Subject: Motorised linear module for our machine-builder range

Hello,

We supply ready-made axes to builders of assembly and packaging machines. They keep asking for one compact motorised linear module that they can bolt down, plug in and load, instead of building the axis themselves. We expect to sell about 600 a year. It should be a mid-priced product: sound and repeatable, not a laboratory stage.

It moves 70 kg lying flat through 400 mm at up to 500 mm/s, with 690 N of continuous thrust and 2,070 N peak at the load face. Stops should repeat within ±0.02 mm. It is only ever mounted level. The builders' cabinets already hold 220 V drives for 400 W servo motors.

Space is tight. The body is of our 135 mm wide class. Everything, leads apart, must fit in 850 x 245 x 85 mm high and weigh under 16 kg, so that two fitters can lift it in. Load plates are often longer than the carriage and must pass over the rest of the module. They have four M6 screws on 124 x 134 mm and two 5 mm pins 124 mm apart. Machine beds take M6 screws from below in two rows 76 mm apart at 120 mm pitch, with two 8 mm pins 360 mm apart. Some builders only clamp along the sides.

It runs two shifts indoors, behind the machine's guard, with a little dust and now and then a dropped screw. Greasing must not mean taking the load off. If the control runs away at full speed and full load, nothing may break.

Our own shop will make it. We are light-alloy machinists with a small sheet-metal corner. The volume doesn't justify casting dies, and one fitter assembles each unit with hand tools.

Please send us a proposal.

Regards,
Product management, linear axes

# The design

**What the load asks of the drive**

1. *Load cases.* The moving mass is about 72 kg: 70 kg of load and 2 kg of carriage. The working case taken is 2,070 N at one side of the load face, 62 mm off centre and 44 mm above the drive line. That gives 2,070 x 0.062 = 128 N m of yaw and 2,070 x 0.044 = 91 N m of pitch. The worst accident is a full-speed run into the end with peak thrust still on.

2. *A ball screw, 16 mm with 10 mm lead.* A 400 W motor at 3,000 rpm gives 1.27 N m. On a 24-tooth, 5 mm pitch belt pulley of 19.1 mm radius that is only 66 N, so a belt axis would need a 10:1 gearbox. The screw gives 2π x 1.27 x 0.9 x 0.96 / 0.010 = 690 N, and 2,070 N at the motor's 3.82 N m peak. Speed is 3,000 / 60 x 10 = 500 mm/s. A 5 mm lead would need 6,000 rpm, and a 20 mm lead would halve the thrust.

3. *Screw supports.* An angular-contact pair fixes the drive end, and a floating bearing carries the idle end 676 mm away. With a 13 mm root, whirling starts near 18.9 x 10⁷ x 13 / 676² = 5,400 rpm. Keeping a fifth in hand allows 4,300 rpm, so 3,000 is safe.

**Fitting the motor into 850 mm**

4. *Motor folded back beside the body.* In line, the 702 mm to the bearing housing's face, about 50 mm of coupling and 122 mm of motor make 874 mm, which is too long. Folded back, the module ends at the belt cover.

5. *A 1:1 belt, 335 mm long and 15 mm wide.* It sets the motor (335 - 120) / 2 = 107.5 mm from the screw, 10 mm clear of the body. A 300 mm belt would put the motor inside the body. A 400 mm belt would widen the module to about 254 mm.

6. *Belt tension.* Peak torque needs 3.82 / 0.0191 = 200 N of pull. With 100 N set in each span, the slack side keeps 67 N at rated torque but drops to about zero at peak. The tension must therefore rise, as far as the motor's shaft allows, and a test must show that the belt doesn't jump teeth. The motor screws into a steel slide plate through slots that give 9 mm of travel. One M4 screw at shaft height draws the plate out, so tensioning doesn't tilt it. The motor pulley has no flanges and slips into the slack belt. The screw pulley's flanges guide the belt.

**Carrying the load past a fixed cover**

7. *A U-shaped carriage under the cover.* A carriage plate above the 73 mm cover would need clearance and 12 mm of thread, more than 85 mm in all. Instead, two 11 mm bars rise through slots beside the cover to load faces at 77 mm, the highest points of the module. The fixed cover keeps dropped screws off the ball screw. A sealing band would be one more wearing part; whether light dust behind a guard calls for it is to be tested.

8. *Two size 15 rails, 76 mm apart, with two blocks each.* Blocks 74 mm apart share the yaw as 128 / (2 x 0.074) = 865 N each and the pitch as about 620 N. One rail alone would also take the roll of an off-centre load on its own narrow ball rows.

9. *One master edge.* A milled shoulder locates the rail on the motor side, and the carriage has a shoulder against that rail's blocks. The second rail is set parallel. The nut bracket and idle block are held by dowels in crosswise slots. These hold along the travel but let both settle sideways, so the screw finds its own line.

**Stopping a runaway**

10. *Limits, then bumpers.* The limit sensors trip 2 mm past the stroke, 7 mm before the bumpers. Two polyurethane bumpers at each end then take ½ x 72 x 0.5² = 9 J, the energy of the rotating parts, and about 2 J per millimetre from the motor. They are estimated to stop the load in 7 to 11 mm with about 8 kN. Their screw heads lie 12 mm under the tip.

11. *A foot on the idle block.* 8 kN acting 38 mm above the seat is about 300 N m. Two M6 screws in the middle of a 20 mm block would see 15 kN each, which is past the 11.6 kN proof load of class 8.8. A foot with two more screws, 25.5 mm from the tipping edge, brings this to about 5.5 kN.

**Making 600 a year**

- *Base, top cover, carriage, sensor rail (6063-T6) and bearing housing (6061-T6):* extruded, sawn, then milled or drilled. The 600 bases use about 420 m of section a year, which pays for a die. The base, carriage and housing have 0.5 mm of stock on the seats. A steel base would weigh some 8 kg more and break the mass limit.
- *Idle block, nut bracket, drive end plate and belt plate (6061-T6):* milled from plate, with related bores and faces cut in one set-up where they must agree.
- *Tension block (6061-T6):* sawn from square bar.
- *Idle end plate and belt cover (5052), sensor flag (DC01), slide plate (S235):* laser-cut, and folded where needed.
- *Bearing retainer and spacers (C45):* turned. The spacers' faces are ground parallel.
- *Bumpers (TPU):* moulded in a simple two-plate tool.
- *Bought:* motor with encoder, ball screw, rails and blocks, bearings, pulleys, belt, sensors, plugs, nipples and fasteners.

**Leads**

- No cable moves with the carriage. Motor power, encoder and sensors end in three different keyed plugs.
- The far sensor's lead runs in a duct in the sensor rail. One clip grips all three sensor leads.
- The limit sensors conduct while clear, so a broken wire stops the axis. The body has its own earth screw.

**Assembly**

1. Screw down the rails, the master rail against its shoulder. Run on the blocks and press in the dowels.
2. On the bench, join nut and bracket, housing with its two bumpers, bearing pair, screw, locknut, retainer and idle block.
3. Lower this unit onto the dowels and screw down the housing.
4. Press the carriage's shoulder against the master blocks and screw it to all four blocks. Fix the bracket with the carriage at the drive end, and the idle block with it at the idle end.
5. Fit the idle bumpers, nut nipple, drive end plate, belt plate and screw pulley.
6. Fit the slide plate, tension block, belt and motor. Tension until a plucked span sounds 195 Hz, the note for 100 N (higher once the tension is raised), then tighten the motor screws.
7. Fit the belt cover, sensor rail, sensors and flag, then the top cover and idle end plate.

In service, a long nipple brings the nut's grease point out through the carriage's side, under the load face. The block nipples take a slim nozzle through the side slots. The lead clip and the earth screw come off before the motor is drawn back, because it passes close along the body.

**Check against the brief**

- *Stroke 400 mm:* met, with 418 mm between bumpers.
- *500 mm/s:* met, at the motor's rated 3,000 rpm.
- *220 V, 400 W drives:* the motor's ratings match. Whether the drives read its 2,500-line encoder must be asked of the buyer.
- *690 N and 2,070 N:* just missed on paper, and to be tested. The calculation just reaches both, with assumed efficiencies of 0.9 for the screw and 0.96 for the belt, and leaves out the friction of the guide blocks and their wipers. That friction puts both slightly below the target, so before release the motor must give more than 1.27 and 3.82 N m, still from the builders' 400 W drives and with more belt tension to match. Each 10 N of friction asks for another 0.02 N m. Still to be worked out are the friction itself, a motor that covers it within the current of the builders' drives, and a belt tension that this motor's shaft can bear.
- *70 kg, level, two shifts:* a block carries about 865 + 620 + 172 = 1,660 N against a dynamic rating of 11.4 kN; a tall load adds 1,400 N per 100 mm. Bearing-pair life is estimated at 14,000 km at rated thrust, or 7,800 hours at full speed; more belt tension shortens it. The hours of motion and the lives of screw, guides and belt have yet to be worked out. To be tested.
- *±0.02 mm:* to be tested. One encoder count is 10 mm / 10,000 = 0.001 mm, but the encoder cannot see belt stretch or play in the nut. The ball screw's specification doesn't limit that play yet, and must.
- *850 x 245 x 85 mm:* met, at 764 x 221 x 77 mm over screw heads.
- *Under 16 kg:* met. The pieces add up to about 13.8 kg. The length of similar modules would suggest only 12.1 kg, but the base and the long housing are heavy.
- *Load plate passes over everything:* met by a flat plate, but with only 77 - 76 = 1 mm above the belt cover. A sagging plate would rub, so the belt box must be made lower or a largest sag be agreed with the buyer.
- *Bed, pins and load pattern:* met for the bed (M6 at 76 x 120 mm, 8 mm hole and slot 360 mm apart) and the load's M6 (124 x 134 mm). The 5 mm pin holes are 124 mm apart, within 0.04 mm, but both round, so fixed pins may bind; one must become a crosswise slot. Side grooves take toe clamps, except on the motor's side, where the motor covers the last 113 mm and a lead dips to 16.5 mm just behind each sensor.
- *Greasing under load:* met, from the side: below the 77 mm load face for the nut, through the 14 mm slots for the blocks.
- *Runaway:* to be tested. Stopping from the limit takes an estimated 6.6 of the 7 mm, and each millisecond of drive delay adds 0.5 mm, so the bumpers may be touched. They have only 1 mm in hand before the screw heads, so the sum must be redone for the stronger motor and the bumpers lengthened if need be.
- *Dust and dropped screws:* missed for screws, and to be tested for dust. The side slots are open, 14 mm high between wall and cover, so the module relies on the guard and on the wipers of blocks and nut. A screw that bounces in there can reach the rails. Before release each slot needs a flexible barrier, such as a fine brush, that stops screws but lets the carriage and the grease nozzle pass. The carriage passes only 1.5 mm above the wall and 1.5 mm below the cover's lip, so it has still to be worked out how the barrier is held, where it folds as the carriage passes, and how much it drags and wears. Its drag adds to the motor's load. The model doesn't yet have these barriers, the stronger motor or the higher belt tension.
- *Own shop, hand tools:* met, except that extrusions and mouldings are bought in, as laser-cutting, grinding and surface finishes must be if the shop lacks them. Only seven pins and one bearing are pressed.
- *Mid-range price:* not costed. Bought parts, dies, bumper tool and shop hours must be priced.

design.py (build123d, millimetres) builds the pieces and their assembly, and ends with product, the parts list, where each made piece names the folder of its shop programs. Its other words: bodies: what moves as one, the first standing still; joins: how the copies of a body hold; joints: a tree, each at 0 in the pose drawn; flexible: thin and springy; stops: copies that meet at the end of a range; couples: gears, screws, belts and cables; cables: drawn only; order: each copy with the way it comes from, and how far; show: about six seconds of the product at work; stands: false if it is held, hung or bolted down; mounted: what a wall, door or bench holds; in_place: wound, tied or threaded where it sits; carries: the load of its use; yearly: how many are made in a year; spec: the ratings, loads, sizes and flows of such a product; drives: what moves each axis; tools: tool points with their payload; unit: two parts of one bought reducer or screw; tolerances: datums, sizes and fits that matter, by piece. Part 1 of 2:

FILE: design.py
"""Semi-enclosed ball-screw linear module, 135 wide, 400 stroke, with a folded 400 W servo motor.
x runs across toward the motor, y along the travel from the idle end, z up from the underside."""
import math
from functools import cache

from build123d import *


# ---------------------------------------------------------------- holes
PITCH = {3: 0.5, 4: 0.7, 5: 0.8, 6: 1}
CLEAR = {3: 3.4, 4: 4.5, 5: 5.5, 6: 6.6}
HEAD_ROOM = {3: 6.5, 4: 8, 5: 9.5, 6: 11}
DRILL_ANGLE = 140
LEAD_IN = 0.5
# Thread size and depth of each kind of blind hole
RAIL_TAP, SUPPORT_TAP, MOUNT_TAP, SHEET_TAP, SIDE_TAP = (4, 12), (6, 12), (6, 11), (4, 10), (4, 6.5)
LOAD_TAP, NUT_TAP, BRACKET_TAP, RETAINER_TAP, PLATE_TAP, BUMPER_TAP = (6, 12), (5, 12), (5, 10), (4, 10), (5, 11), (3, 8)
STOCK = 0.5  # left on the extrusions' seats for the mill


def both(x, others):
    """Places to the left and right of the centre plane."""
    return [(side * x, v) for side in (-1, 1) for v in others]


def square(half, u=0, v=0):
    """The corners of a square hole pattern."""
    return [(u + a * half, v + b * half) for a, b in ((-1, -1), (1, -1), (1, 1), (-1, 1))]


# ---------------------------------------------------------------- body
WIDTH, BODY_L, WALL_H = 135, 710, 47
HALF = WIDTH / 2
AXIS_Z = 33  # height of ball screw and motor
END_PLATE_T, DRIVE_PLATE_T, SEAM = 2, 8, 0.6
DRIVE_Y = BODY_L - DRIVE_PLATE_T  # rear face of the bearing housing
BASE_L = DRIVE_Y - SEAM - END_PLATE_T
FOOT_CHAMFER = 2
GROOVE_X, GROOVE_Z = 60.5, (8, 17.5)  # the groove along each side
SIDE_LINES, LINE_W, LINE_DEPTH = (20.5, 25), 2, 0.6
FLOOR_T, TROUGH_X, SEAT_Z, SEAT_X = 9, 25, 18, 53
WALL_X, WALL_LIP_X, WALL_T = 57, 58, 4.5
SHOULDER_W, SHOULDER_H = 3, 3  # datum edges of the master rail and of its blocks
WALL_SCREW_Z = 41.5
END_SCREWS = both(38, [12]) + both(62, [WALL_SCREW_Z])
END_PLATE_NOTCH = (60, 7.5, 19)
DRIVE_PLATE_CORNER = ((HALF, 59), (49, 73))
MOUNT_PITCH = 120
MOUNT_BOLTS = both(18, [95 + MOUNT_PITCH * k for k in range(5)])  # M5 from above
MOUNT_TAPS = both(38, [95 + MOUNT_PITCH * k for k in range(5)])  # M6 from below
LOCATOR_D, LOCATOR_Y, LOCATOR_SLOT = 8, (155, 515), 4  # 8 H7 hole and slot
EARTH_SCREW, EARTH_WASHER = (572, WALL_SCREW_Z), (4.3, 8, 1)  # DIN 6798 A washer as pressed flat

# ---------------------------------------------------------------- top cover
COVER_Z, COVER_T, COVER_FLAT, COVER_X, COVER_KNEE, COVER_LIP = 73, 2, 40, 55, 64, 61
COVER_L = BASE_L - SEAM
COVER_LINE_X, COVER_LINE_W, COVER_LINE_DEPTH = 26.5, 3, 0.5
COVER_SCREW_Y = (8, DRIVE_Y - 6)
COVER_SCREWS = both(COVER_LINE_X, COVER_SCREW_Y)

# ---------------------------------------------------------------- guides: size 15 profile rail, HGR15 with HGH15CA blocks
RAIL_X, RAIL_W, RAIL_H, RAIL_Y, RAIL_L = 38, 15, 15, 35, 585
RAIL_HOLE_Y = [65 + 60 * k for k in range(10)]
RAIL_SCREWS = both(RAIL_X, RAIL_HOLE_Y)
RAIL_HEAD_DEPTH = 5.3
BLOCK_W, BLOCK_H, BLOCK_L, BLOCK_GAP, BLOCK_HOLES, CAP_L = 34, 28, 39.4, 4.3, 26, 11
BLOCKS = both(RAIL_X, (-37, 37))
PAD_Z = SEAT_Z + BLOCK_H
NIPPLE_Z = 22.5  # above the rail seat
BLOCK_TAP, NIPPLE_TAP = (4, 5), (4, 4)
NIPPLE_THREAD, NIPPLE_BEND, NIPPLE_RISE = 2.5, 45, 30  # the blocks' nipples look out through the side slots, for a slim nozzle
RETURN_TUBES, RETURN_D = both(13, (8.5, 15)), 4.2

# ---------------------------------------------------------------- carriage
CARRIAGE_Y, CARRIAGE_L, STROKE = 322, 146, 400
BAR_W, BAR_Z = 11, (48.5, 77)
BAR_X = HALF - BAR_W / 2
LOAD_TAPS, LOAD_DOWELS = both(BAR_X, (-67, 67)), both(BAR_X, [0])
RELIEFS, RELIEF_L, RELIEF_W, RELIEF_DEPTH = both(BAR_X, (-33, 33)), 55, 6.5, 1.5
VALLEY_X, VALLEY_Z, CROWN_X, CROWN_Z, CHANNEL_X, CHANNEL_Z = 46.5, 59.5, 39, 68, 21.5, 54
BLOCK_DATUM_X = RAIL_X + BLOCK_W / 2  # reference side of the master rail's blocks
BLOCK_SCREWS = [p for x, y in BLOCKS for p in square(BLOCK_HOLES / 2, x, y)]
INNER_SCREWS = [p for p in BLOCK_SCREWS if abs(p[0]) < RAIL_X]
OUTER_SCREWS = [p for p in BLOCK_SCREWS if abs(p[0]) > RAIL_X]
INNER_HEAD_Z, OUTER_HEAD_Z = 61.7, 53.7
GREASE_SLOT, GREASE_SLOT_W = (22, 50), 12  # the shank of the nut's nipple crosses the carriage in it
GREASE_HOLE_D, GREASE_HOLE_REACH = 8, (54, 76)  # on through the bar on the motor side; from and to, off the screw's axis

# ---------------------------------------------------------------- ball screw 16 x 10 with a DIN 69051 form B nut
SCREW_D, LEAD, BALL_CIRCLE, GROOVE_R = 16, 10, 16.4, 1.7
NUT_D, NUT_L, NUT_FLANGE_D, NUT_FLANGE_T, NUT_FLATS, NUT_PCD, NUT_PORT_ANGLE = 28, 57, 48, 10, 40, 38, 22.5
NUT_PORT_TAP, ELBOW_THREAD, ELBOW_SHANK = (6, 7), 5.5, 53
NUT_SCREWS = square(NUT_PCD / 2 * math.cos(math.radians(45)))
BRACKET_W, BRACKET_L, BRACKET_LOW = 40, 47, 20
BRACKET_TOP = CHANNEL_Z - AXIS_Z
BRACKET_BORE = NUT_D  # H7, the pilot of the nut's g6 body
BRACKET_TAPS, BRACKET_DOWEL = both(15, (23, 40)), (-12, 31.5)
BRACKET_Y = NUT_FLANGE_T / 2  # from the carriage's middle
THRUST_DOWEL, *BRACKET_SCREWS = [(x, y + BRACKET_Y) for x, y in (BRACKET_DOWEL, *BRACKET_TAPS)]

# ---------------------------------------------------------------- screw supports
SUPPORT_X, SUPPORT_KNEE, SUPPORT_FLAT = 52.5, 62.5, 39
SUPPORT_Z = COVER_Z - COVER_T
TONGUE_X, TONGUE_Z, TONGUE_R, FOOT_X = 18, 10, 6.5, 24
SUPPORT_HEAD_Z = 48
HOUSING_L, IDLE_L = 80, 20
IDLE_FOOT_L, IDLE_FOOT_Z, IDLE_SADDLE_D = 31, 28, 34  # the foot keeps the idle block upright when the carriage strikes it
HOUSING_Y = DRIVE_Y - HOUSING_L
HOUSING_SCREWS, HOUSING_DOWELS = both(32, (14, 54)), both(31, [34])
IDLE_SCREWS, IDLE_FOOT_SCREWS, IDLE_DOWELS = both(45.5, [7]), both(45.5, [25.5]), both(31, [IDLE_L / 2])
FOOT_SCREWS = [(x, y + END_PLATE_T) for x, y in IDLE_FOOT_SCREWS]
SUPPORT_SCREWS = [(x, y + END_PLATE_T) for x, y in IDLE_SCREWS] + [(x, y + HOUSING_Y) for x, y in HOUSING_SCREWS]
SUPPORT_DOWELS = [(x, y + END_PLATE_T) for x, y in IDLE_DOWELS] + [(x, y + HOUSING_Y) for x, y in HOUSING_DOWELS]
DOWEL_D, DOWEL_L, DOWEL_SLOT, DOWEL_LEAD_IN = 5, 12, 2, 0.3
DOWEL_PRESS_D = DOWEL_D - 0.02  # H6: 0.016 to 0.032 tight on an m6 pin
DOWEL_SLOT_W = DOWEL_D + 0.04
DOWEL_SEAT, DOWEL_ROOM, LOAD_DOWEL_DEPTH = DOWEL_L / 2, DOWEL_L / 2 + 1, 10
FIXED_BEARING, FIXED_W = (12, 19.5, 32), 10  # 7201 B: bore, inner ring, outside, and width
IDLE_BEARING, IDLE_W = (10, 15.1, 26), 8  # 6000
BORE_DEPTH, SCREW_WAY_D, HOUSING_ROOM = 22, 25, (38, 50)
PAIR_Y = DRIVE_Y - BORE_DEPTH
IDLE_BEARING_Y, IDLE_JOURNAL_D = 10, IDLE_BEARING[0] + 0.01  # 10 m5
SPACER_D, SPACER_BORE, SPACER_L = 18, 12.1, 5
LOCKNUT_Y, LOCKNUT_D, LOCKNUT_FLATS, LOCKNUT_L = PAIR_Y + 2 * FIXED_W + SPACER_L, 22, 19, 8  # locknut of a size 12 support unit
RETAINER_D, RETAINER_T, RETAINER_BORE, RETAINER_GAP = 52, 14, 26, 0.8
RETAINER_SPIGOT = BORE_DEPTH - 2 * FIXED_W + RETAINER_GAP
RETAINER_SCREWS, RETAINER_GRIP = square(14.5), 8
PLATE_SCREWS = both(44, (26, 56))
BUMPER_D, BUMPER_L, BUMPER_FLOOR, BUMPER_FOOT, BUMPER_DRAFT = 20, 18, 3, 3, 1.5
DRIVE_BUMPERS, IDLE_BUMPERS = both(41, [56]), both(36, [56])
TRAVEL = (END_PLATE_T + IDLE_L + BUMPER_L + CARRIAGE_L / 2 - CARRIAGE_Y, HOUSING_Y - BUMPER_L - CARRIAGE_L / 2 - CARRIAGE_Y)

# ---------------------------------------------------------------- belt drive: HTD 5M, 1 : 1
BELT_PITCH, BELT_L, BELT_W, BELT_BACK, TEETH = 5, 335, 15, 1.7, 24
MOTOR_X = (BELT_L - TEETH * BELT_PITCH) / 2
TIP_R = TEETH * BELT_PITCH / (2 * math.pi) - 0.57
TOOTH_R, TOOTH_DEPTH, TOOTH_FLARE, TOOTH_TIP_R = 1.55, 2.2, 5, 0.48  # the pulleys' HTD 5M groove
BELT_TOOTH_R, BELT_TOOTH_H, BELT_ROOT_R = 1.49, 2.06, 0.43  # the belt's HTD 5M tooth
ROTOR_PHASE = 180 / TEETH  # the belt has an odd number of teeth
HUB_D, HUB_L, FLANGE_D, FLANGE_T, FLANGE_FLARE, FACE_W = 28, 10, 42, 1.5, 0.5, 16.5
PULLEY_L = HUB_L + FACE_W + 2 * FLANGE_T
SET_SCREW_Z, SET_SCREW_L = 4.5, 5
BELT_Y = BODY_L + 24  # middle of the belt
MOTOR_PULLEY_Y = BELT_Y - FACE_W / 2 - FLANGE_T - HUB_L
SCREW_PULLEY_Y = BELT_Y + FACE_W / 2 + FLANGE_T + HUB_L
MOTOR_SEAT, SCREW_SEAT, KEY_L = (14, 5, 3, 2.3), (10, 3, 1.8, 1.4), 20  # DIN 6885: shaft, key, depth in shaft, depth in hub
KEY_Z = 11  # middle of the key from the hub's end
SCREW_END_Y = IDLE_BEARING_Y - 4
CIRCLIP = (9.6, 1, 1.1)  # DIN 471 for a 10 shaft: groove, ring's thickness, groove's width
LOCK_THREAD_Y = (LOCKNUT_Y - 2, SCREW_PULLEY_Y - PULLEY_L)

# ---------------------------------------------------------------- belt box
BOX_X, BOX_Z, BOX_PLATE_T = (-HALF, 149.5), (3, 74), 8  # the cover's top stays 1 under the load face
BOX_T, BOX_R, BOX_PLAY, BOX_SETBACK = 1.5, 1.5, 0.5, 0.5
PILLAR_L, PILLAR_FLATS = 40, 7
PILLAR_STUD = 6
PILLARS = [(-60, 12), (-60, 58), (144.5, 58), (144.5, 12)]
BOX_BACK_Y = BODY_L + BOX_PLATE_T + PILLAR_L + BOX_T
BOX_DEPTH = BOX_BACK_Y - BODY_L - BOX_SETBACK
BOX_W, BOX_H = (b - a + 2 * (BOX_PLAY + BOX_T) for a, b in (BOX_X, BOX_Z))
BOX_MIDDLE = (sum(BOX_X) / 2, sum(BOX_Z) / 2)
BOX_HOLES = [(x - BOX_MIDDLE[0], z - BOX_MIDDLE[1]) for x, z in PILLARS]
BOX_RELIEF, BOX_CORNER_GAP = 1.5, 0.3
TENSION = (-7.5, 1.5)  # the motor's travel in its slots; at the inner end its plain pulley slips into the slack belt
GUIDE_Z, GUIDE_SLOT_W = 66.5, 5.2
MIDDLE_SLOT = (94, 113, 64.5, 4.5)  # from, to, height, width
SLIDE_W, SLIDE_Z, SLIDE_T, SLIDE_HOLE = 60, (3.5, 73), 6, 40
TENSIONER_W, TENSIONER_L, TENSIONER_HEAD = 10, 28, 4.5  # square bar; its screw draws the slide plate out at the height of the belt's pull
TENSIONER_POCKET, TENSIONER_POCKET_R = 2, 2.2
TENSIONER_X, TENSIONER_Y = BOX_X[1] - TENSIONER_W / 2, BOX_PLATE_T - TENSIONER_POCKET  # in the belt plate
TENSIONER_HOLES, TENSIONER_SEAT = [(0, -9), (0, 9)], (TENSIONER_POCKET + SLIDE_T / 2, 0)
TENSIONER_SCREWS = [(TENSIONER_X + x, AXIS_Z + z) for x, z in TENSIONER_HOLES]

# ---------------------------------------------------------------- servo motor: 60 flange, 50 pilot, PCD 70, shaft 14 x 30
MOTOR_W, MOTOR_BODY_L, MOTOR_FLANGE_T, PILOT_D, PILOT_H, MOTOR_PCD, SHAFT_L = 60, 98, 7, 50, 3, 70, 30
MOTOR_BOLT = MOTOR_PCD / 2 * math.cos(math.radians(45))
MOTOR_SCREWS = square(MOTOR_BOLT, MOTOR_X, AXIS_Z)
GUIDE_PINS = [(MOTOR_X + side * MOTOR_BOLT, GUIDE_Z) for side in (-1, 1)]
WINDOW_W = PILOT_D + 0.2
ENCODER_D, ENCODER_L, ENCODER_SCREWS, ENCODER_HEAD = 57, 24, square(17), 4
STATOR_D, ROTOR_D, AIR_GAP, STACK_Z, WINDING_ROOM = 53, 28, 0.5, (-77, -25), 8
SHAFT_COLLAR_D, MOTOR_TAIL_D = 15, 8
MOTOR_BEARING, MOTOR_BEARING_W, MOTOR_BEARING_Z = (SHAFT_COLLAR_D, 20.5, 32), 9, (-95, -12)  # 6002
DISC_D, DISC_Z, BOARD_D, BOARD_Z, BOARD_T = 32, 8, 39, 12, 1.6
OUTLET_X, POWER_OUTLET, OUTLET_W = 36.5, (-90, -64), 18
LEAD_D = 5

# ---------------------------------------------------------------- sensors
SENSOR_RAIL_Y, SENSOR_RAIL_L, SENSOR_RAIL_T, SENSOR_RAIL_FACE = 46, 480, 2, 7  # it ends where the motor can be drawn back past it
SENSOR_SLOT_Z, DUCT_W, DUCT_Z = 31.5, 14, (20, 26)  # all above the clamps in the side groove
SENSOR_LEAD_D, LANE, LEAD_EXIT, LEAD_BEND = 3, 3.1, 10, 10
CLIP_SCREW, CLIP_BORE, CLIP_W, CLIP_T, CLIP_DROP = (555, WALL_SCREW_Z), 6, 9, 0.8, 11
SLOT_LIP, SLOT_MOUTH, SLOT_ROOM = 1.5, 3.4, 6  # T-slot for DIN 562 M3 square nuts
SLOT_NUT = (5.5, 1.8)  # DIN 562 M3
SENSOR_RAIL_SCREWS = [(SENSOR_RAIL_Y + 30 + 140 * k, WALL_SCREW_Z) for k in range(4)]
FORK_W, FORK_SLOT, FORK_T, FORK_Z, SENSOR_HOLES, SENSOR_TAB_T = 13.4, 5, 6.4, (-3.5, 3.5, 11), 19, 3.5
SENSOR_HOLE_D = 3.2
FORK_X = HALF + SENSOR_RAIL_FACE + FORK_W / 2
FLAG_Y, FLAG_L, FLAG_T, FLAG_R, FLAG_Z = -34, 40, 1.5, 1.5, (36.5, 48.5, 68)
FLAG_HOLES = both(12, [62])
FLAG_SCREWS = [(FLAG_Y + y, z) for y, z in FLAG_HOLES]
FLAG_MIDDLE = CARRIAGE_Y + sum(TRAVEL) / 2 + FLAG_Y  # at mid stroke
LIMIT_REACH = STROKE / 2 + FLAG_L / 2 + 2  # a limit trips 2 past the stroke and 7 before the bumpers: peak thrust stops the rated load in 6.6
SENSOR_Y = (FLAG_MIDDLE - LIMIT_REACH, FLAG_MIDDLE + LIMIT_REACH - 28, FLAG_MIDDLE + LIMIT_REACH)  # limit, home, limit
SENSOR_PLUG, ENCODER_PLUG, POWER_PLUG = (106, 500, 3, 2), (102, 420, 3, 3), (118, 420, 2, 2)  # x, y, columns, rows
PLUG_L, PLUG_PITCH, PLUG_WALL = 24, 4.2, 0.8

UP = (Align.CENTER, Align.CENTER, Align.MIN)
DOWN = (Align.CENTER, Align.CENTER, Align.MAX)
FACING = {"+Z": (0, 0, 0), "-Z": (180, 0, 0), "+Y": (-90, 0, 0), "-Y": (90, 0, 0), "+X": (0, 90, 0)}


# ---------------------------------------------------------------- sketches and hole features
def at(x, y, z, facing="+Z"):
    """A place whose z axis faces that way."""
    return Location((x, y, z), FACING[facing])


def on(facing, level, places):
    """Places on a face: level is its coordinate, and each place gives the other two."""
    k = "XYZ".index(facing[1])
    return [at(*p[:k], level, *p[k:], facing) for p in places]


def mirrored(half):
    """A whole section from its right half, counter-clockwise."""
    return half + [(-c[0], *c[1:]) for c in reversed(half)]


def outline(corners, plane=Plane.XZ):
    """A sketch through corners (u, v) or (u, v, radius)."""
    with BuildSketch(plane) as sketch:
        Polygon(*[c[:2] for c in corners], align=None)
        for r in sorted({c[2] for c in corners if len(c) > 2}):
            fillet([v for v in sketch.vertices() if any(c[2:] == (r,) and math.dist(c[:2], (v.X, v.Y)) < 1e-6 for c in corners)], r)
    return sketch.sketch


def point_of(d):
    return d / 2 / math.tan(math.radians(DRILL_ANGLE / 2))


def tap_drill(m):
    return round(m - PITCH[m], 1)


def ream_drill(d):
    return round(d - 0.2, 1)


def drill_depth(m, thread):
    return thread + math.ceil(5 * PITCH[m]) / 2


@cache
def stepped_hole(d, depth, drill, drilled, lead_in=0):
    mouth = [(d / 2 + lead_in, 0), (d / 2, -lead_in)] if lead_in else [(d / 2, 0)]
    with BuildPart() as hole:
        revolve(outline([(0, 0), *mouth, (d / 2, -depth), (drill / 2, -depth), (drill / 2, -drilled), (0, -drilled - point_of(drill))]), Axis.Z)
    return hole.part


def tapped(places, m, thread):
    """Blind tapped holes in the piece being built."""
    with Locations(*places):
        add(stepped_hole(m, thread, tap_drill(m), drill_depth(m, thread)), mode=Mode.SUBTRACT)


def reamed(places, d, depth):
    """Blind reamed dowel holes."""
    with Locations(*places):
        add(stepped_hole(d, depth, ream_drill(d), depth + 1, DOWEL_LEAD_IN), mode=Mode.SUBTRACT)


@cache
def dowel_slot():
    with BuildPart() as slot:
        with BuildSketch():
            SlotCenterToCenter(DOWEL_SLOT, DOWEL_SLOT_W + 2 * DOWEL_LEAD_IN)
        extrude(amount=-DOWEL_LEAD_IN, taper=45)
        with BuildSketch():
            SlotCenterToCenter(DOWEL_SLOT, DOWEL_SLOT_W)
        extrude(amount=-DOWEL_ROOM)
    return slot.part


def slotted(places):
    """Dowel slots across the module: they take the thrust and leave the piece free sideways."""
    with Locations(*places):
        add(dowel_slot(), mode=Mode.SUBTRACT)


def dowelled(hole, slot):
    """A round hole places the piece on one dowel; a slot clocks it on the other."""
    reamed([hole], DOWEL_D, DOWEL_ROOM)
    slotted([slot])


def bored(places, d, depth):
    """Plain holes and counterbores."""
    with Locations(*places):
        Cylinder(d / 2, depth, align=DOWN, mode=Mode.SUBTRACT)


def rims(piece, d):
    return piece.edges().filter_by(GeomType.CIRCLE).filter_by(lambda e: abs(2 * e.radius - d) < 1e-4)


# ---------------------------------------------------------------- made pieces
def base_section(stock=0):
    seat, datum = SEAT_Z + stock, RAIL_X + RAIL_W / 2
    lines = [c for z in SIDE_LINES for c in ((HALF, z - LINE_W / 2), (HALF - LINE_DEPTH, z), (HALF, z + LINE_W / 2))]
    wall = [(HALF - FOOT_CHAMFER - stock, -stock), (HALF, FOOT_CHAMFER), (HALF, GROOVE_Z[0], 0.8), (GROOVE_X, GROOVE_Z[0], 1.5),
            (GROOVE_X, GROOVE_Z[1], 1.5), (HALF, GROOVE_Z[1], 0.8), *lines, (HALF, WALL_H, 1), (WALL_LIP_X + 3, WALL_H, 1),
            (WALL_LIP_X, WALL_H - 3, 1), (WALL_LIP_X, WALL_H - 10, 1), (HALF - WALL_T, WALL_H - 13, 2), (HALF - WALL_T, SEAT_Z + 8, 2),
            (WALL_X, SEAT_Z + 3, 1), (WALL_X, SEAT_Z - 2, 1), (SEAT_X, SEAT_Z - 2, 1), (SEAT_X, seat)]
    shoulder = [(datum + SHOULDER_W + stock, seat), (datum + SHOULDER_W + stock, SEAT_Z + SHOULDER_H), (datum - stock, SEAT_Z + SHOULDER_H), (datum - stock, seat)]
    trough = [(TROUGH_X, seat), (TROUGH_X, FLOOR_T, 1.5)]
    return wall + shoulder + mirrored(wall + trough)[len(wall):]


def make_base():
    """Extruded channel with milled underside and rail seats. y = 0 is the outer face of the idle end plate."""
    with BuildPart() as base:
        extrude(outline(base_section(), Plane.XZ.offset(-END_PLATE_T)), BASE_L, dir=(0, 1, 0))
        for y0, y1 in ((0, RAIL_Y), (RAIL_Y + RAIL_L, BODY_L)):  # the shoulder ends with the rail
            with Locations((RAIL_X + RAIL_W / 2, (y0 + y1) / 2, SEAT_Z)):
                Box(3 * SHOULDER_W, y1 - y0, SHOULDER_H, align=UP, mode=Mode.SUBTRACT)
        tapped(on("+Z", SEAT_Z, RAIL_SCREWS), *RAIL_TAP)
        tapped(on("+Z", SEAT_Z, SUPPORT_SCREWS + FOOT_SCREWS), *SUPPORT_TAP)
        reamed(on("+Z", SEAT_Z, SUPPORT_DOWELS), DOWEL_PRESS_D, DOWEL_SEAT)
        tapped(on("-Y", END_PLATE_T, END_SCREWS), *SHEET_TAP)
        bored(on("+X", HALF, [*SENSOR_RAIL_SCREWS, CLIP_SCREW, EARTH_SCREW]), 4, HALF - WALL_LIP_X)
        tapped(on("-Z", 0, MOUNT_TAPS), *MOUNT_TAP)
        bored(on("+Z", FLOOR_T, MOUNT_BOLTS), CLEAR[5], FLOOR_T)
        bored(on("+Z", FLOOR_T, MOUNT_BOLTS), HEAD_ROOM[5], 5)
        with BuildSketch():
            with Locations((0, LOCATOR_Y[0])):
                Circle(LOCATOR_D / 2)
            with Locations((0, LOCATOR_Y[1])):
                SlotCenterToCenter(LOCATOR_SLOT, LOCATOR_D, rotation=90)
        extrude(amount=FLOOR_T, mode=Mode.SUBTRACT)
    return base.part


def cover_section():
    slope = math.atan2(COVER_Z - COVER_KNEE, COVER_X - COVER_FLAT)
    return mirrored([(COVER_FLAT - COVER_T * math.tan(slope / 2), SUPPORT_Z, 1),
                     (COVER_X - COVER_T, COVER_KNEE - COVER_T * math.tan(math.pi / 4 - slope / 2), 1),
                     (COVER_X - COVER_T, COVER_LIP, 0.5), (COVER_X, COVER_LIP, 0.5), (COVER_X, COVER_KNEE, 3), (COVER_FLAT, COVER_Z, 3),
                     (COVER_LINE_X + COVER_LINE_W / 2, COVER_Z), (COVER_LINE_X + COVER_LINE_W / 2 - COVER_LINE_DEPTH, COVER_Z - COVER_LINE_DEPTH),
                     (COVER_LINE_X - COVER_LINE_W / 2 + COVER_LINE_DEPTH, COVER_Z - COVER_LINE_DEPTH), (COVER_LINE_X - COVER_LINE_W / 2, COVER_Z)])


def make_top_cover():
    with BuildPart() as cover:
        extrude(outline(cover_section(), Plane.XZ.offset(-END_PLATE_T - SEAM)), COVER_L, dir=(0, 1, 0))
        bored(on("+Z", COVER_Z, COVER_SCREWS), CLEAR[4], COVER_T)
    return cover.part


def end_plate_outline():
    notch_x, low, high = END_PLATE_NOTCH
    return mirrored([(HALF - FOOT_CHAMFER - 1, SEAM, 1), (HALF, FOOT_CHAMFER + 1, 1), (HALF, low, 1), (notch_x, low + 1, 2), (notch_x, high - 1, 2),
                     (HALF, high, 1), (HALF, WALL_H, 2), (COVER_X, WALL_H, 2), (COVER_X, COVER_KNEE, 3), (COVER_FLAT, COVER_Z, 3)])


def make_idle_end_plate():
    with BuildPart() as plate:
        extrude(outline(end_plate_outline()), END_PLATE_T, dir=(0, 1, 0))
        bored(on("-Y", 0, END_SCREWS), CLEAR[4], END_PLATE_T)
    return plate.part


def carriage_section(stock=0):
    """On the motor side a shoulder reaches down beside the master rail's blocks."""
    datum, low, inner, top = BLOCK_DATUM_X, PAD_Z - SHOULDER_H, HALF - BAR_W, BAR_Z[1]
    channel = [(CHANNEL_X - stock, CHANNEL_Z - stock), (CHANNEL_X - stock, PAD_Z - stock)]
    plain = [(datum + 0.5, PAD_Z - stock), (datum + 0.5, BAR_Z[0], 1)]
    shoulder = [(datum - stock, PAD_Z - stock), (datum - stock, low + LEAD_IN + stock), (datum + LEAD_IN, low), (datum + 2, low, 0.5),
                (datum + 2, low + 1.5, 1), (datum + 6, BAR_Z[0], 1)]
    bar = [(HALF, BAR_Z[0], 1), (HALF, top - 0.8), (HALF - 0.8 - stock, top + stock), (inner + 0.8 + stock, top + stock), (inner, top - 0.8),
           (inner, VALLEY_Z, 1), (VALLEY_X, VALLEY_Z, 1), (CROWN_X, CROWN_Z, 3)]
    left = channel + plain + bar
    return channel + shoulder + bar + mirrored(left)[len(left):]


def grease_way(reach):
    """A place in the carriage on the axis of the nut's grease port, so far from the screw."""
    return Pos(0, 0, AXIS_Z) * Rot(0, 90 - NUT_PORT_ANGLE, 0) * Pos(0, 0, reach)


def make_carriage():
    """A wide U that passes under the cover; its two bars carry the load."""
    with BuildPart() as carriage:
        extrude(outline(carriage_section()), CARRIAGE_L / 2, both=True)
        with BuildSketch(Plane.XY.offset(BAR_Z[1])):
            with Locations(*RELIEFS):
                SlotOverall(RELIEF_L, RELIEF_W, rotation=90)
        extrude(amount=-RELIEF_DEPTH, mode=Mode.SUBTRACT)
        tapped(on("+Z", BAR_Z[1], LOAD_TAPS), *LOAD_TAP)
        reamed(on("+Z", BAR_Z[1], LOAD_DOWELS), DOWEL_D, LOAD_DOWEL_DEPTH)
        bored(on("+Z", CROWN_Z, BLOCK_SCREWS), CLEAR[4], CROWN_Z - PAD_Z)
        bored(on("+Z", CROWN_Z, INNER_SCREWS), HEAD_ROOM[4], CROWN_Z - INNER_HEAD_Z)
        bored(on("+Z", VALLEY_Z, OUTER_SCREWS), HEAD_ROOM[4], VALLEY_Z - OUTER_HEAD_Z)
        bored(on("+Z", CROWN_Z, BRACKET_SCREWS), CLEAR[5], CROWN_Z - CHANNEL_Z)
        bored(on("+Z", CROWN_Z, BRACKET_SCREWS), HEAD_ROOM[5], CROWN_Z - INNER_HEAD_Z)
        slotted(on("-Z", CHANNEL_Z, [THRUST_DOWEL]))
        with BuildSketch(Plane.XY.offset(CROWN_Z)):
            with Locations((sum(GREASE_SLOT) / 2, 0)):
                SlotCenterToCenter(GREASE_SLOT[1] - GREASE_SLOT[0], GREASE_SLOT_W)
        extrude(amount=PAD_Z - SHOULDER_H - CROWN_Z, mode=Mode.SUBTRACT)
        bored([grease_way(GREASE_HOLE_REACH[1])], GREASE_HOLE_D, GREASE_HOLE_REACH[1] - GREASE_HOLE_REACH[0])
        tapped(on("+X", HALF, FLAG_SCREWS), *SIDE_TAP)
    return carriage.part


def bracket_outline():
    return mirrored([(BRACKET_W / 2, -BRACKET_LOW, 3), (BRACKET_W / 2, BRACKET_TOP, 0.5)])


def make_nut_bracket():
    """Origin on the screw's axis, in the face that the nut's flange bears on."""
    with BuildPart() as bracket:
        extrude(outline(bracket_outline()), BRACKET_L, dir=(0, 1, 0))
        bored(on("-Y", 0, [(0, 0)]), BRACKET_BORE, BRACKET_L)
        chamfer(rims(bracket, BRACKET_BORE), LEAD_IN)
        tapped(on("-Y", 0, NUT_SCREWS), *NUT_TAP)
        tapped(on("+Z", BRACKET_TOP, BRACKET_TAPS), *BRACKET_TAP)
        reamed(on("+Z", BRACKET_TOP, [BRACKET_DOWEL]), DOWEL_PRESS_D, DOWEL_SEAT)
    return bracket.part


def support_section(stock=0):
    """Both screw supports stand on the rail seats, reach into the trough and carry the cover."""
    step = SEAT_Z - STOCK
    run = (SUPPORT_X - SUPPORT_FLAT) / (SUPPORT_Z - SUPPORT_KNEE)
    return mirrored([(TONGUE_X, TONGUE_Z, 1), (TONGUE_X, step, 3), *([] if stock else [(FOOT_X, step), (FOOT_X, SEAT_Z)]), (SUPPORT_X, SEAT_Z - stock),
                     (SUPPORT_X, SUPPORT_KNEE, 1), (SUPPORT_FLAT - run * stock, SUPPORT_Z + stock)])


def make_bearing_housing():
    """Fixed support: holds the angular-contact pair, and carries the belt box."""
    with BuildPart() as housing:
        extrude(outline(support_section()), HOUSING_L, dir=(0, 1, 0))
        bored(on("+Y", HOUSING_L, [(0, AXIS_Z)]), SCREW_WAY_D, HOUSING_L)
        bored(on("+Y", HOUSING_L, [(0, AXIS_Z)]), FIXED_BEARING[2], BORE_DEPTH)
        bored(on("-Y", 0, [(0, AXIS_Z)]), *HOUSING_ROOM)
        chamfer(rims(housing, FIXED_BEARING[2]).sort_by(Axis.Y)[-1], LEAD_IN)
        bored(on("+Z", SUPPORT_Z, HOUSING_SCREWS), CLEAR[6], SUPPORT_Z - SEAT_Z)
        bored(on("+Z", SUPPORT_Z, HOUSING_SCREWS), HEAD_ROOM[6], SUPPORT_Z - SUPPORT_HEAD_Z)
        dowelled(*on("-Z", SEAT_Z, HOUSING_DOWELS))
        tapped(on("+Z", SUPPORT_Z, both(COVER_LINE_X, [COVER_SCREW_Y[1] - HOUSING_Y])), *SHEET_TAP)
        tapped(on("+Y", HOUSING_L, [(x, z + AXIS_Z) for x, z in RETAINER_SCREWS]), *RETAINER_TAP)
        tapped(on("+Y", HOUSING_L, PLATE_SCREWS), *PLATE_TAP)
        tapped(on("-Y", 0, DRIVE_BUMPERS), *BUMPER_TAP)
    return housing.part


def idle_block_outline():
    return mirrored([(TONGUE_X, TONGUE_Z, 1), (TONGUE_X, SEAT_Z, TONGUE_R), (SUPPORT_X, SEAT_Z, 1), (SUPPORT_X, SUPPORT_KNEE, 1), (SUPPORT_FLAT, SUPPORT_Z, 1)])


def make_idle_bearing_block():
    """Simple support and end stop: the bearing floats in a through bore, and the block is set sideways to the nut."""
    with BuildPart() as block:
        extrude(outline(idle_block_outline()), IDLE_FOOT_L, dir=(0, 1, 0))
        with Locations((0, IDLE_L, IDLE_FOOT_Z)):
            Box(WIDTH, IDLE_FOOT_L - IDLE_L, SUPPORT_Z - IDLE_FOOT_Z, align=(Align.CENTER, Align.MIN, Align.MIN), mode=Mode.SUBTRACT)
        bored(on("+Y", IDLE_FOOT_L, [(0, AXIS_Z)]), IDLE_SADDLE_D, IDLE_FOOT_L - IDLE_L)
        bored(on("+Y", IDLE_L, [(0, AXIS_Z)]), IDLE_BEARING[2], IDLE_L)
        chamfer(rims(block, IDLE_BEARING[2]), LEAD_IN)
        bored(on("+Z", SUPPORT_Z, IDLE_SCREWS + IDLE_FOOT_SCREWS), CLEAR[6], SUPPORT_Z - SEAT_Z)
        bored(on("+Z", SUPPORT_Z, IDLE_SCREWS), HEAD_ROOM[6], SUPPORT_Z - SUPPORT_HEAD_Z)
        slotted(on("-Z", SEAT_Z, IDLE_DOWELS))
        tapped(on("+Z", SUPPORT_Z, both(COVER_LINE_X, [COVER_SCREW_Y[0] - END_PLATE_T])), *SHEET_TAP)
        tapped(on("+Y", IDLE_L, IDLE_BUMPERS), *BUMPER_TAP)
    return block.part


def retainer_profile():
    spigot, pilot, top = FIXED_BEARING[2] / 2 - 0.03, RETAINER_D / 2 - 0.03, RETAINER_SPIGOT + RETAINER_T
    return [(RETAINER_BORE / 2, 0), (spigot - LEAD_IN, 0), (spigot, LEAD_IN), (spigot, RETAINER_SPIGOT), (pilot - LEAD_IN, RETAINER_SPIGOT),
            (pilot, RETAINER_SPIGOT + LEAD_IN), (pilot, top - LEAD_IN), (pilot - LEAD_IN, top), (RETAINER_BORE / 2, top)]


def make_bearing_retainer():
    """Its spigot clamps the outer rings; its rim is the pilot of the two drive-end plates."""
    with BuildPart() as retainer:
        revolve(outline(retainer_profile()), Axis.Z)
        bored(on("+Z", RETAINER_SPIGOT + RETAINER_T, RETAINER_SCREWS), CLEAR[4], RETAINER_T)
        bored(on("+Z", RETAINER_SPIGOT + RETAINER_T, RETAINER_SCREWS), HEAD_ROOM[4], RETAINER_T - RETAINER_GRIP)
    return retainer.part


def ring(bore, outside, length):
    with BuildPart() as piece:
        with BuildSketch():
            Circle(outside / 2)
            Circle(bore / 2, mode=Mode.SUBTRACT)
        extrude(amount=length)
    return piece.part


def make_bearing_spacer():
    return ring(SPACER_BORE, SPACER_D, SPACER_L)


def drive_plate_outline():
    return mirrored([(HALF - FOOT_CHAMFER, SEAM, 1), (HALF, FOOT_CHAMFER + SEAM, 1), *[(*c, 2) for c in DRIVE_PLATE_CORNER]])


def make_drive_end_plate():
    with BuildPart() as plate:
        extrude(outline(drive_plate_outline()), DRIVE_PLATE_T, dir=(0, 1, 0))
        bored(on("-Y", 0, [(0, AXIS_Z)]), RETAINER_D, DRIVE_PLATE_T)
        chamfer(rims(plate, RETAINER_D), LEAD_IN)
        bored(on("-Y", 0, PLATE_SCREWS), CLEAR[5], DRIVE_PLATE_T)
    return plate.part


def belt_plate_outline():
    return [(BOX_X[0], BOX_Z[0], 1), (BOX_X[1], BOX_Z[0], 1), (BOX_X[1], BOX_Z[1], 1), (BOX_X[0], BOX_Z[1], 1)]


def belt_plate_slots():
    """From, to, height and width: the motor's pilot, its screws, the slide plate's pins, and the slot between these."""
    places = [(MOTOR_X, AXIS_Z, WINDOW_W), *[(x, z, CLEAR[5]) for x, z in MOTOR_SCREWS], *[(x, z, GUIDE_SLOT_W) for x, z in GUIDE_PINS]]
    return [(x + TENSION[0], x + TENSION[1], z, w) for x, z, w in places] + [MIDDLE_SLOT]


def tensioner_pocket():
    """Open to the plate's edge; its long wall takes the belt's pull from the tension block."""
    wall, out, half = TENSIONER_X - TENSIONER_W / 2, BOX_X[1] + 2 * TENSIONER_W, TENSIONER_L / 2 + TENSIONER_POCKET_R + 0.3
    return [(out, AXIS_Z + half), (wall, AXIS_Z + half, TENSIONER_POCKET_R), (wall, AXIS_Z - half, TENSIONER_POCKET_R), (out, AXIS_Z - half)]


def make_belt_plate():
    with BuildPart() as plate:
        extrude(outline(belt_plate_outline()), BOX_PLATE_T, dir=(0, 1, 0))
        bored(on("-Y", 0, [(0, AXIS_Z)]), RETAINER_D, BOX_PLATE_T)
        chamfer(rims(plate, RETAINER_D), LEAD_IN)
        with BuildSketch(Plane.XZ):
            for x0, x1, z, width in belt_plate_slots():
                with Locations(((x0 + x1) / 2, z)):
                    SlotCenterToCenter(x1 - x0, width)
        extrude(amount=-BOX_PLATE_T, mode=Mode.SUBTRACT)
        chamfer(plate.faces().sort_by(Axis.Y)[0].inner_wires().sort_by(SortBy.LENGTH)[-1].edges(), LEAD_IN)
        bored(on("-Y", 0, PLATE_SCREWS), CLEAR[5], BOX_PLATE_T)
        extrude(outline(tensioner_pocket(), Plane.XZ.offset(-TENSIONER_Y)), TENSIONER_POCKET, dir=(0, 1, 0), mode=Mode.SUBTRACT)
        bored(on("-Y", 0, PILLARS + TENSIONER_SCREWS), 4, BOX_PLATE_T)
    return plate.part


def slide_plate_outline():
    return mirrored([(SLIDE_W / 2, z - AXIS_Z, 4) for z in SLIDE_Z])


def make_motor_slide_plate():
    """Nut plate behind the belt plate; origin on the motor's axis."""
    with BuildPart() as plate:
        extrude(outline(slide_plate_outline()), SLIDE_T, dir=(0, 1, 0))
        bored(on("-Y", 0, [(0, 0)]), SLIDE_HOLE, SLIDE_T)
        bored(on("-Y", 0, square(MOTOR_BOLT)), 5, SLIDE_T)
        bored(on("-Y", 0, both(MOTOR_BOLT, [GUIDE_Z - AXIS_Z])), DOWEL_PRESS_D, SLIDE_T)
        bored(on("+X", SLIDE_W / 2, [(SLIDE_T / 2, 0)]), 4, SLIDE_W / 2)
    return plate.part


def make_tension_block():
    """Abutment of the tension screw; origin in the middle of its seat."""
    with BuildPart() as block:
        Box(TENSIONER_W, TENSIONER_W, TENSIONER_L, align=(Align.CENTER, Align.MIN, Align.CENTER))
        bored(on("+Y", TENSIONER_W, TENSIONER_HOLES), CLEAR[4], TENSIONER_W)
        mouth = on("+X", TENSIONER_W / 2, [TENSIONER_SEAT])
        bored(mouth, CLEAR[4], TENSIONER_W)
        bored(mouth, HEAD_ROOM[4], TENSIONER_HEAD)
    return block.part


def channel(width):
    """Section of the belt cover's back with two flanges."""
    return mirrored([(width / 2, 0, BOX_R + BOX_T), (width / 2, BOX_DEPTH), (width / 2 - BOX_T, BOX_DEPTH), (width / 2 - BOX_T, BOX_T, BOX_R)])


def make_belt_cover():
    """A folded tray, lying on its back; the long flanges reach over the ends of the short ones."""
    bend = BOX_R + BOX_T
    with BuildPart() as cover:
        extrude(outline(channel(BOX_W)), BOX_H / 2 - bend, both=True)
        extrude(outline(channel(BOX_H), Plane.YZ), BOX_W / 2 - bend, both=True)
        with Locations(*[(0, side * (BOX_H - BOX_T) / 2, bend + BOX_RELIEF) for side in (-1, 1)]):
            Box(BOX_W, BOX_T, BOX_DEPTH - bend - BOX_RELIEF, align=UP)
        with Locations(*[(side * (BOX_W - BOX_T) / 2, 0, bend + BOX_RELIEF) for side in (-1, 1)]):
            Box(BOX_T, BOX_H - 2 * (BOX_T + BOX_CORNER_GAP), BOX_DEPTH - bend - BOX_RELIEF, align=UP)
        bored(on("+Z", BOX_T, BOX_HOLES), CLEAR[4], BOX_T)
    return cover.part


def bumper_profile():
    lean = math.tan(math.radians(BUMPER_DRAFT))
    return [(CLEAR[3] / 2, 0), (BUMPER_D / 2, 0), (BUMPER_D / 2, BUMPER_FOOT), (BUMPER_D / 2 - lean * (BUMPER_L - BUMPER_FOOT), BUMPER_L, 1),
            (HEAD_ROOM[3] / 2 + lean * (BUMPER_L - BUMPER_FLOOR), BUMPER_L, 0.5), (HEAD_ROOM[3] / 2, BUMPER_FLOOR), (CLEAR[3] / 2 - lean * BUMPER_FLOOR, BUMPER_FLOOR)]


def make_bumper():
    """95 Shore A. A pair stops the rated load at full speed and peak thrust in 7 to 11; the screw's head lies 12 under the tip."""
    with BuildPart() as bumper:
        revolve(outline(bumper_profile()), Axis.Z)
    return bumper.part


def sensor_rail_section():
    t, face, z, (low, high) = SENSOR_RAIL_T, SENSOR_RAIL_FACE, SENSOR_SLOT_Z, DUCT_Z
    jaw = [(t, SLOT_ROOM / 2 + t, 0.5), (face, SLOT_ROOM / 2 + t, 0.5), (face, SLOT_MOUTH / 2, 0.4), (face - SLOT_LIP, SLOT_MOUTH / 2),
           (face - SLOT_LIP, SLOT_ROOM / 2), (t, SLOT_ROOM / 2, 0.4)]
    return [(0, low, 0.5), (DUCT_W, low, 2.5), (DUCT_W, high, 0.8), (DUCT_W - t, high, 0.8), (DUCT_W - t, low + t, 0.5), (t, low + t, 0.5),
            *[(c[0], z - c[1], *c[2:]) for c in jaw], *[(c[0], z + c[1], *c[2:]) for c in reversed(jaw)], (t, WALL_H - 1, 0.8), (0, WALL_H - 1, 0.5)]


def make_sensor_rail():
    """A T-slot for the sensors above a duct for the far one's lead."""
    with BuildPart() as rail:
        extrude(outline(sensor_rail_section()), SENSOR_RAIL_L, dir=(0, 1, 0))
        bored(on("+X", SENSOR_RAIL_T, [(y - SENSOR_RAIL_Y, z) for y, z in SENSOR_RAIL_SCREWS]), CLEAR[4], SENSOR_RAIL_T)
    return rail.part


def make_sensor_flag():
    """A Z of sheet on the carriage's side, whose blade runs through the forks."""
    (tip, step, top), blade = FLAG_Z, FORK_X - HALF - FLAG_T / 2
    with BuildPart() as flag:
        extrude(outline([(0, top), (0, step, FLAG_R + FLAG_T), (blade, step, FLAG_R), (blade, tip), (blade + FLAG_T, tip),
                         (blade + FLAG_T, step + FLAG_T, FLAG_R + FLAG_T), (FLAG_T, step + FLAG_T, FLAG_R), (FLAG_T, top)]), FLAG_L / 2, both=True)
        bored(on("+X", FLAG_T, FLAG_HOLES), CLEAR[4], FLAG_T)
    return flag.part


# ---------------------------------------------------------------- bought units
def rail_section(play=0):
    w, h = RAIL_W / 2 + play, RAIL_H + play
    return mirrored([(w - 0.5, 0), (w, 0.5), (w, 5.5), (w - 2, 7.5, 1), (w - 2, 9.5, 1), (w, 11.5), (w, h - 1.8), (w - 1.8, h)])


def make_guide_rail():
    with BuildPart() as rail:
        extrude(outline(rail_section()), RAIL_L, dir=(0, 1, 0))
        with Locations(*[(0, y - RAIL_Y, RAIL_H) for y in RAIL_HOLE_Y]):
            CounterBoreHole(CLEAR[4] / 2, 7.5 / 2, RAIL_HEAD_DEPTH)
    return rail.part


def make_guide_block():
    """The steel body of a block, with the bores that its balls return through."""
    with BuildPart() as block:
        extrude(outline(mirrored([(BLOCK_W / 2, BLOCK_GAP, 1), (BLOCK_W / 2, BLOCK_H, 0.5), (8, BLOCK_H), (7.5, BLOCK_H - 0.5)])), BLOCK_L / 2, both=True)
        extrude(outline(rail_section(0.04)), BLOCK_L / 2, both=True, mode=Mode.SUBTRACT)
        tapped(on("+Z", BLOCK_H, square(BLOCK_HOLES / 2)), *BLOCK_TAP)
        bored(on("+Y", BLOCK_L / 2, RETURN_TUBES), RETURN_D, BLOCK_L)
    return block.part


def make_ball_return():
    """A block's two moulded end caps, with wipers and grease port, and the four return tubes between them."""
    with BuildPart() as caps:
        face = Plane.XZ.offset(-BLOCK_L / 2)
        extrude(outline(mirrored([(BLOCK_W / 2 - 0.3, BLOCK_GAP, 1), (BLOCK_W / 2 - 0.3, BLOCK_H - 0.8, 2)]), face), CAP_L - 2.5, dir=(0, 1, 0))
        extrude(outline(mirrored([(BLOCK_W / 2 - 1.3, BLOCK_GAP + 0.5, 1), (BLOCK_W / 2 - 1.3, BLOCK_H - 1.6, 2)]), face), CAP_L, dir=(0, 1, 0))
        extrude(outline(rail_section(0.2), face), CAP_L, dir=(0, 1, 0), mode=Mode.SUBTRACT)
        mirror(about=Plane.XZ)
        with BuildSketch(Plane.XZ):
            with Locations(*RETURN_TUBES):
                Circle(RETURN_D / 2)
                Circle(RETURN_D / 2 - 0.6, mode=Mode.SUBTRACT)
        extrude(amount=BLOCK_L / 2, both=True)
        tapped(on("+Y", BLOCK_L / 2 + CAP_L, [(0, NIPPLE_Z)]), *NIPPLE_TAP)
    return caps.part


def make_grease_nipple():
    """M4; its head leans toward +x."""
    with BuildPart() as head:
        revolve(outline([(0, 0), (1.8, 0), (1.8, 3.4), (1.4, 4.3), (2.2, 5.6, 0.8), (1.2, 7), (0.6, 7), (0.6, 6), (0, 6)]), Axis.Z)
    with BuildPart() as nipple:
        with BuildSketch():
            RegularPolygon(3, 6, major_radius=False)
        extrude(amount=4.5)
        Cylinder(NIPPLE_TAP[0] / 2, NIPPLE_THREAD, align=DOWN)
        with Locations(Location((0, 0, 3), (0, NIPPLE_BEND, 0))):
            add(head.part)
    return nipple.part


def make_elbow_nipple():
    """Long shank with a taper M6 thread and a DIN 71412 B head, which stands outside the carriage and leans down, away from the load."""
    with BuildPart() as head:
        revolve(outline([(0, 0), (3, 0), (3, 7), (2.2, 8.5), (3.4, 10.5, 1), (2.2, 13), (0.8, 13), (0.8, 12), (0, 12)]), Axis.Z)
    with BuildPart() as nipple:
        with Locations((0, 0, ELBOW_SHANK)):
            Box(9, 9, 8, align=UP)
            chamfer(nipple.edges().filter_by(Axis.Z), 1)
            Cylinder(NUT_PORT_TAP[0] / 2, ELBOW_SHANK + ELBOW_THREAD, align=DOWN)
        with Locations(Location((0, 0, ELBOW_SHANK + 4.5), (-NIPPLE_BEND, 0, 0))):
            add(head.part)
    return nipple.part


def key_seat(seat, z):
    """Cuts a parallel key's seat into the +x side of the shaft being built."""
    shaft, key, depth, _ = seat
    with Locations(at(shaft / 2 - depth, 0, z, "+X")):
        add(make_key(key), mode=Mode.SUBTRACT)


def make_ball_screw():
    """Bought with its ends machined; z is the module's y."""
    idle, fixed, seat, groove = IDLE_JOURNAL_D / 2, FIXED_BEARING[0] / 2, SCREW_SEAT[0] / 2 - 0.005, CIRCLIP[0] / 2
    start, end = IDLE_BEARING_Y + IDLE_W, PAIR_Y - SPACER_L
    with BuildPart() as turn:
        with BuildLine() as path:
            Helix(LEAD, LEAD, BALL_CIRCLE / 2)
        with BuildSketch(Plane.XZ):
            with Locations((BALL_CIRCLE / 2, 0)):
                Circle(GROOVE_R)
        sweep(path=path.line, is_frenet=True)
    with BuildPart() as screw:
        revolve(outline([(0, SCREW_END_Y), (idle - LEAD_IN, SCREW_END_Y), (idle, SCREW_END_Y + LEAD_IN), (idle, IDLE_BEARING_Y - CIRCLIP[2]),
                         (groove, IDLE_BEARING_Y - CIRCLIP[2]), (groove, IDLE_BEARING_Y), (idle, IDLE_BEARING_Y), (idle, start),
                         (SCREW_D / 2 - 1, start), (SCREW_D / 2, start + 1), (SCREW_D / 2, end), (fixed, end), (fixed, LOCK_THREAD_Y[1]),
                         (seat, LOCK_THREAD_Y[1]), (seat, SCREW_PULLEY_Y - LEAD_IN), (seat - LEAD_IN, SCREW_PULLEY_Y), (0, SCREW_PULLEY_Y)], Plane.YZ), Axis.Z)
        key_seat(SCREW_SEAT, SCREW_PULLEY_Y - KEY_Z)
        with Locations(*[(0, 0, start + LEAD * (k + 0.5)) for k in range(int((end - start) / LEAD) - 1)]):
            add(turn.part, mode=Mode.SUBTRACT)
    return screw.part


NUT_PORT = Rot(0, 0, -NUT_PORT_ANGLE) * at(NUT_FLANGE_D / 2 - 0.5, 0, -NUT_FLANGE_T / 2, "+X")


def make_ball_nut():
    """z = 0 is the flange's seating face."""
    with BuildPart() as nut:
        with BuildSketch():
            Circle(NUT_FLANGE_D / 2)
            Rectangle(NUT_FLANGE_D, NUT_FLATS, mode=Mode.INTERSECT)
            with Locations(*NUT_SCREWS, *both(NUT_PCD / 2, [0])):
                Circle(CLEAR[5] / 2, mode=Mode.SUBTRACT)
        extrude(amount=-NUT_FLANGE_T)
        Cylinder(NUT_D / 2 - 0.01, NUT_L - NUT_FLANGE_T, align=UP)
        chamfer(nut.edges().sort_by(Axis.Z)[-1], LEAD_IN)
        Hole(SCREW_D / 2 + 0.2)
        with Locations(NUT_PORT):
            Box(2 * NUT_FLANGE_T, 2 * NUT_FLANGE_T, 2, align=UP, mode=Mode.SUBTRACT)
        bored([NUT_PORT], *NUT_PORT_TAP)
    return nut.part


def bearing_rings(bore, inner, outside, width):
    return ring(bore, inner, width), ring(inner + 0.1, outside, width)

def make_locknut():
    with BuildPart() as nut:
        with BuildSketch():
            Circle(LOCKNUT_D / 2)
            Rectangle(LOCKNUT_FLATS, LOCKNUT_D, mode=Mode.INTERSECT)
        extrude(amount=LOCKNUT_L)
        Hole(FIXED_BEARING[0] / 2)
        bored([at(0, -LOCKNUT_D / 2, LOCKNUT_L / 2, "-Y")], 4, LOCKNUT_D / 2)
    return nut.part


def make_circlip():
    with BuildPart() as clip:
        with BuildSketch():
            with Locations((0, -0.3)):
                Circle(6.3)
            with Locations(*both(2.2, [6.1])):
                Circle(1.7)
                Circle(0.75, mode=Mode.SUBTRACT)
            Circle(CIRCLIP[0] / 2, mode=Mode.SUBTRACT)
            Rectangle(1.2, 10, align=(Align.CENTER, Align.MIN), mode=Mode.SUBTRACT)
        extrude(amount=CIRCLIP[1])
    return clip.part


def make_key(width):
    with BuildPart() as key:
        with BuildSketch():
            SlotOverall(KEY_L, width)
        extrude(amount=width)
    return key.part


def pulley_teeth():
    """Round roots, flared flanks and rounded tips."""
    flare = math.radians(TOOTH_FLARE)
    x, y = -TOOTH_R * math.sin(flare), TOOTH_R * math.cos(flare)
    mouth = y + (TOOTH_DEPTH - x) * math.tan(flare)
    with BuildSketch() as groove:
        with BuildLine():
            ThreePointArc((x, y), (-TOOTH_R, 0), (x, -y))
            Polyline((x, -y), (TOOTH_DEPTH, -mouth), (TOOTH_DEPTH, mouth), (x, y))
        make_face()
    with BuildSketch() as teeth:
        Circle(TIP_R)
        with PolarLocations(TIP_R - TOOTH_DEPTH + TOOTH_R, TEETH):
            add(groove.sketch, mode=Mode.SUBTRACT)
        fillet([v for v in teeth.vertices() if math.hypot(v.X, v.Y) > TIP_R - 1e-4], TOOTH_TIP_R)
    return teeth.sketch


def set_screw_holes():
    return [at(HUB_D / 2, 0, SET_SCREW_Z, "+X"), at(0, HUB_D / 2, SET_SCREW_Z, "+Y")]


def pulley(seat, flanged):
    """z = 0 is the hub's end."""
    bore, key, _, hub_depth = seat
    teeth = pulley_teeth()
    with BuildPart() as wheel:
        Cylinder(HUB_D / 2, HUB_L, align=UP)
        chamfer(wheel.edges().sort_by(Axis.Z)[0], LEAD_IN)
        extrude(Pos(0, 0, HUB_L) * teeth, PULLEY_L - HUB_L, dir=(0, 0, 1))
        if flanged:
            for back, inward in ((HUB_L, 1), (PULLEY_L, -1)):
                flange = [(0, 0), (FLANGE_D / 2, 0, 0.3), (FLANGE_D / 2, FLANGE_T - FLANGE_FLARE, 0.3), (TIP_R + 0.3, FLANGE_T), (0, FLANGE_T)]
                revolve(outline([(c[0], back + inward * c[1], *c[2:]) for c in flange]), Axis.Z)
        Hole(bore / 2)
        chamfer(rims(wheel, bore), LEAD_IN)
        Box(bore / 2 + hub_depth, key, PULLEY_L, align=(Align.MIN, Align.CENTER, Align.MIN), mode=Mode.SUBTRACT)
        bored(set_screw_holes(), 4, HUB_D / 2)
    return wheel.part


def make_motor_pulley():
    return pulley(MOTOR_SEAT, flanged=False)


def make_screw_pulley():
    """Its two flanges guide the belt."""
    return pulley(SCREW_SEAT, flanged=True)


def make_timing_belt():
    """Origin on the screw's axis, in the belt's middle."""
    land, step = TIP_R + 0.02, 360 / TEETH
    centre = land - BELT_TOOTH_H + BELT_TOOTH_R

    def on_land(v):
        return abs(math.hypot(v.X - min(max(v.X, 0), MOTOR_X), v.Y) - land) < 1e-4 and abs(v.X - MOTOR_X) > 0.1

    with BuildPart() as belt:
        with BuildSketch(Plane.XZ) as side:
            with Locations((MOTOR_X / 2, 0)):
                SlotCenterToCenter(MOTOR_X, 2 * (land + BELT_BACK))
                SlotCenterToCenter(MOTOR_X, 2 * land, mode=Mode.SUBTRACT)
            with Locations(*[(BELT_PITCH * k, run * centre) for k in range(1, math.ceil(MOTOR_X / BELT_PITCH)) for run in (-1, 1)]):
                Circle(BELT_TOOTH_R)
            with PolarLocations(centre, TEETH // 2 + 1, 90, 180 + step):
                Circle(BELT_TOOTH_R)
            with Locations((MOTOR_X, 0)):
                with PolarLocations(centre, TEETH // 2, ROTOR_PHASE - 90, 180):
                    Circle(BELT_TOOTH_R)
            fillet([v for v in side.vertices() if on_land(v)], BELT_ROOT_R)
        extrude(amount=BELT_W / 2, both=True)
    return belt.part


def make_servo_motor():
    """Frame, end shields and power outlet; z = 0 is the flange's face."""
    with BuildPart() as motor:
        with BuildSketch():
            RectangleRounded(MOTOR_W, MOTOR_W, 4)
            with Locations(*square(MOTOR_BOLT)):
                Circle(CLEAR[5] / 2, mode=Mode.SUBTRACT)
        extrude(amount=-MOTOR_FLANGE_T)
        for front, rear, width in ((MOTOR_FLANGE_T, 24, MOTOR_W), (24, 84, MOTOR_W - 1), (84, MOTOR_BODY_L, MOTOR_W)):
            with BuildSketch(Plane.XY.offset(-front)):
                Rectangle(width, width)
                with Locations(*square(MOTOR_BOLT + 5)):
                    RectangleRounded(20, 20, 5, mode=Mode.SUBTRACT)
            extrude(amount=front - rear)
        Cylinder(PILOT_D / 2, PILOT_H, align=UP)
        chamfer(motor.edges().sort_by(Axis.Z)[-1], LEAD_IN)
        with BuildSketch(Plane.XY.offset(POWER_OUTLET[0])):
            with Locations((OUTLET_X - 2.5, 0)):
                RectangleRounded(15, OUTLET_W, 2)
        extrude(amount=POWER_OUTLET[1] - POWER_OUTLET[0])
        Hole(MOTOR_BEARING[1] / 2 + 1)
        bored([at(0, 0, MOTOR_BEARING_Z[1] + MOTOR_BEARING_W)], MOTOR_BEARING[2], MOTOR_BEARING_Z[1] - MOTOR_BEARING_Z[0] + MOTOR_BEARING_W)
        bored([at(0, 0, STACK_Z[1] + WINDING_ROOM)], STATOR_D, STACK_Z[1] - STACK_Z[0] + 2 * WINDING_ROOM)
        tapped(on("-Z", -MOTOR_BODY_L, ENCODER_SCREWS), 3, 8)
    return motor.part
